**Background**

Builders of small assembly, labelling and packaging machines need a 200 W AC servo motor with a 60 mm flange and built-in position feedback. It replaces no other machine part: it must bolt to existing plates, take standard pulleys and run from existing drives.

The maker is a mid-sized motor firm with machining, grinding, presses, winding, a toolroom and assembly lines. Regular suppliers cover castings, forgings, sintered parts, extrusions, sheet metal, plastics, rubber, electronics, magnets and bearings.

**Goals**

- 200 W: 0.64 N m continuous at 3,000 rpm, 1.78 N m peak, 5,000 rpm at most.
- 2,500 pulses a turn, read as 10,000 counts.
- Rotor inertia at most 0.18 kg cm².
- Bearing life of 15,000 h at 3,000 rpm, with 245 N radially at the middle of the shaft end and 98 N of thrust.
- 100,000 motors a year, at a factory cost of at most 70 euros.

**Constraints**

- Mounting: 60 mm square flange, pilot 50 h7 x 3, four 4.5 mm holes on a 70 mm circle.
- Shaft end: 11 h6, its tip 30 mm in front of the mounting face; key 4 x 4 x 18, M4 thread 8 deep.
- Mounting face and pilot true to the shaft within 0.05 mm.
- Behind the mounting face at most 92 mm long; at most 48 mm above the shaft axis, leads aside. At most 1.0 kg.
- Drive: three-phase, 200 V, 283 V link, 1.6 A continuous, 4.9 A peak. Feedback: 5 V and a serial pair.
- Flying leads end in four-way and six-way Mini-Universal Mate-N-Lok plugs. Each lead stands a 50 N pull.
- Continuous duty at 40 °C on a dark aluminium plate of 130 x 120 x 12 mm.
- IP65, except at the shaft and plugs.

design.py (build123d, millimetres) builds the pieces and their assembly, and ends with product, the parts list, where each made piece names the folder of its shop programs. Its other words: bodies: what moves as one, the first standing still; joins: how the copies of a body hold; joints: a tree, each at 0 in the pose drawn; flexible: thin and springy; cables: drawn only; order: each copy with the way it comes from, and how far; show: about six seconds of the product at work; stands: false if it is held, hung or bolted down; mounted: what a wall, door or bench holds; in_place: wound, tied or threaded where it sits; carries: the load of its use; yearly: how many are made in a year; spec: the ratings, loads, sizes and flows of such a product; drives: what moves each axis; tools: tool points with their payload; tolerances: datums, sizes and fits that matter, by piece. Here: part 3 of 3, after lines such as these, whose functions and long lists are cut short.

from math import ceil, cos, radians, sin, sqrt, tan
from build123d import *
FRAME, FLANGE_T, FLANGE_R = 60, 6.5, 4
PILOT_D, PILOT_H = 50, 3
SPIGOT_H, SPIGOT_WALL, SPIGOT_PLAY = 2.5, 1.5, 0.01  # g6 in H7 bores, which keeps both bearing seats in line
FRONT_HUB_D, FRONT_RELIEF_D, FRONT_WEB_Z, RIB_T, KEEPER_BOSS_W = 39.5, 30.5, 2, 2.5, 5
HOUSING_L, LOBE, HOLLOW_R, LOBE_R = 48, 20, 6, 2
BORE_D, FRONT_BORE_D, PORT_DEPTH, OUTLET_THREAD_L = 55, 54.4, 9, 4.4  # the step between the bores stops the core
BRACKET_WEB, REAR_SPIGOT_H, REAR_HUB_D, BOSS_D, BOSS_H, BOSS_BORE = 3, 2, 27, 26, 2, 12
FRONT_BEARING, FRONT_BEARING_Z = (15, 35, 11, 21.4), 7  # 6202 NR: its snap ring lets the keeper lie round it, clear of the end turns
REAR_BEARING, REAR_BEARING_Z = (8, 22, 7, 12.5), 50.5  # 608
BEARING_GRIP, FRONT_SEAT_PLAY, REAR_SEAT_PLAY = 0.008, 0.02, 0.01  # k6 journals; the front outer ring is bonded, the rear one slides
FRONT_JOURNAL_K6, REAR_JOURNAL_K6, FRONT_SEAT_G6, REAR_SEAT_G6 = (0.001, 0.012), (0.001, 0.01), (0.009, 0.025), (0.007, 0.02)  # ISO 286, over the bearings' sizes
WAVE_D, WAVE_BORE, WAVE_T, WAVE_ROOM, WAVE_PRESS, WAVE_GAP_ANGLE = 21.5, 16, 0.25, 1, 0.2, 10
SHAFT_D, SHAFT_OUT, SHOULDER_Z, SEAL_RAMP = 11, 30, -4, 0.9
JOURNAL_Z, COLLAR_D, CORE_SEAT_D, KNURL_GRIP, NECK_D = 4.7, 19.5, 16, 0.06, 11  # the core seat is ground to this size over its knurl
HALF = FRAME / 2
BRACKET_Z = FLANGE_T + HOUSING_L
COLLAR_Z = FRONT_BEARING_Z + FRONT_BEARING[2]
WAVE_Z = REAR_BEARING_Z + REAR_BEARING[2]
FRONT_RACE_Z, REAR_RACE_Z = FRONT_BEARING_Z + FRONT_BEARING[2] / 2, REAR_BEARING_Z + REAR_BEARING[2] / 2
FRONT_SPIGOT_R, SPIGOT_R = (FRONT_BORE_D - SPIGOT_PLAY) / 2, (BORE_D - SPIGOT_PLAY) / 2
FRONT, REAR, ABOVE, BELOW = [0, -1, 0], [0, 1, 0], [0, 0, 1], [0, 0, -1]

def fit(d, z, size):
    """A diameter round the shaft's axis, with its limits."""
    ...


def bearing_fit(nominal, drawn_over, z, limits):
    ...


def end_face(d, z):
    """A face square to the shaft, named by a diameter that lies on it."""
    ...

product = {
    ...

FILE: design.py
    "tolerances": {
        "Shaft": {"datums": [[COLLAR_D / 2 - 1, 0, COLLAR_Z], [(FRONT_BEARING[0] + BEARING_GRIP) / 2, 0, FRONT_RACE_Z]],
                  "features": [fit(SHAFT_D, SHOULDER_Z - 1, "h6"), bearing_fit(FRONT_BEARING[0], BEARING_GRIP, FRONT_RACE_Z, FRONT_JOURNAL_K6),
                               bearing_fit(REAR_BEARING[0], BEARING_GRIP, REAR_RACE_Z, REAR_JOURNAL_K6), end_face(NECK_D - 1, REAR_BEARING_Z)]},
        "Front flange": {"datums": [[HALF - 1, 0, FLANGE_T], [0, 0, FRONT_RACE_Z]],
                         "features": [fit(PILOT_D, -PILOT_H / 2, "h7"), fit(2 * FRONT_SPIGOT_R, FLANGE_T + SPIGOT_H / 2, "h6"),
                                      bearing_fit(FRONT_BEARING[1], FRONT_SEAT_PLAY, FRONT_RACE_Z, FRONT_SEAT_G6), end_face(FRONT_RELIEF_D + 1, FRONT_BEARING_Z)]},
        "Housing": {"datums": [[HALF - 1, 0, HOUSING_L], [0, 0, HOUSING_L / 2]],
                    "features": [fit(FRONT_BORE_D, SPIGOT_H, "H7"), fit(BORE_D, HOUSING_L / 2, "H7"), end_face(FRAME - 1, 0)]},
        "Rear bracket": {"datums": [[HALF - 1, 0, 0], [SPIGOT_R, 0, -REAR_SPIGOT_H / 2]],
                         "features": [fit(2 * SPIGOT_R, -REAR_SPIGOT_H / 2, "h6"), bearing_fit(REAR_BEARING[1], REAR_SEAT_PLAY, REAR_RACE_Z - BRACKET_Z, REAR_SEAT_G6),
                                      end_face(WAVE_BORE, WAVE_Z + WAVE_ROOM - BRACKET_Z)]},
    },
    # IP65 holds for the body, and not for the shaft's passage or the plugs; the watts are those at the shaft
    "spec": {"grams": 800, "volts": 200, "watts": 200, "ip": 65, "mates": [["Front flange-1", "PCD 70"], ["Shaft-1", "M4"]],
             "loads": [{"on": "Shaft-1", "newtons": 245, "way": [0, 0, -1], "at": [0, -SHAFT_OUT / 2, HALF]},
                       {"on": "Shaft-1", "newtons": 98, "way": REAR, "at": [0, -SHAFT_OUT, HALF]}, {"joint": "shaft", "newton_metres": 1.78}]},
}
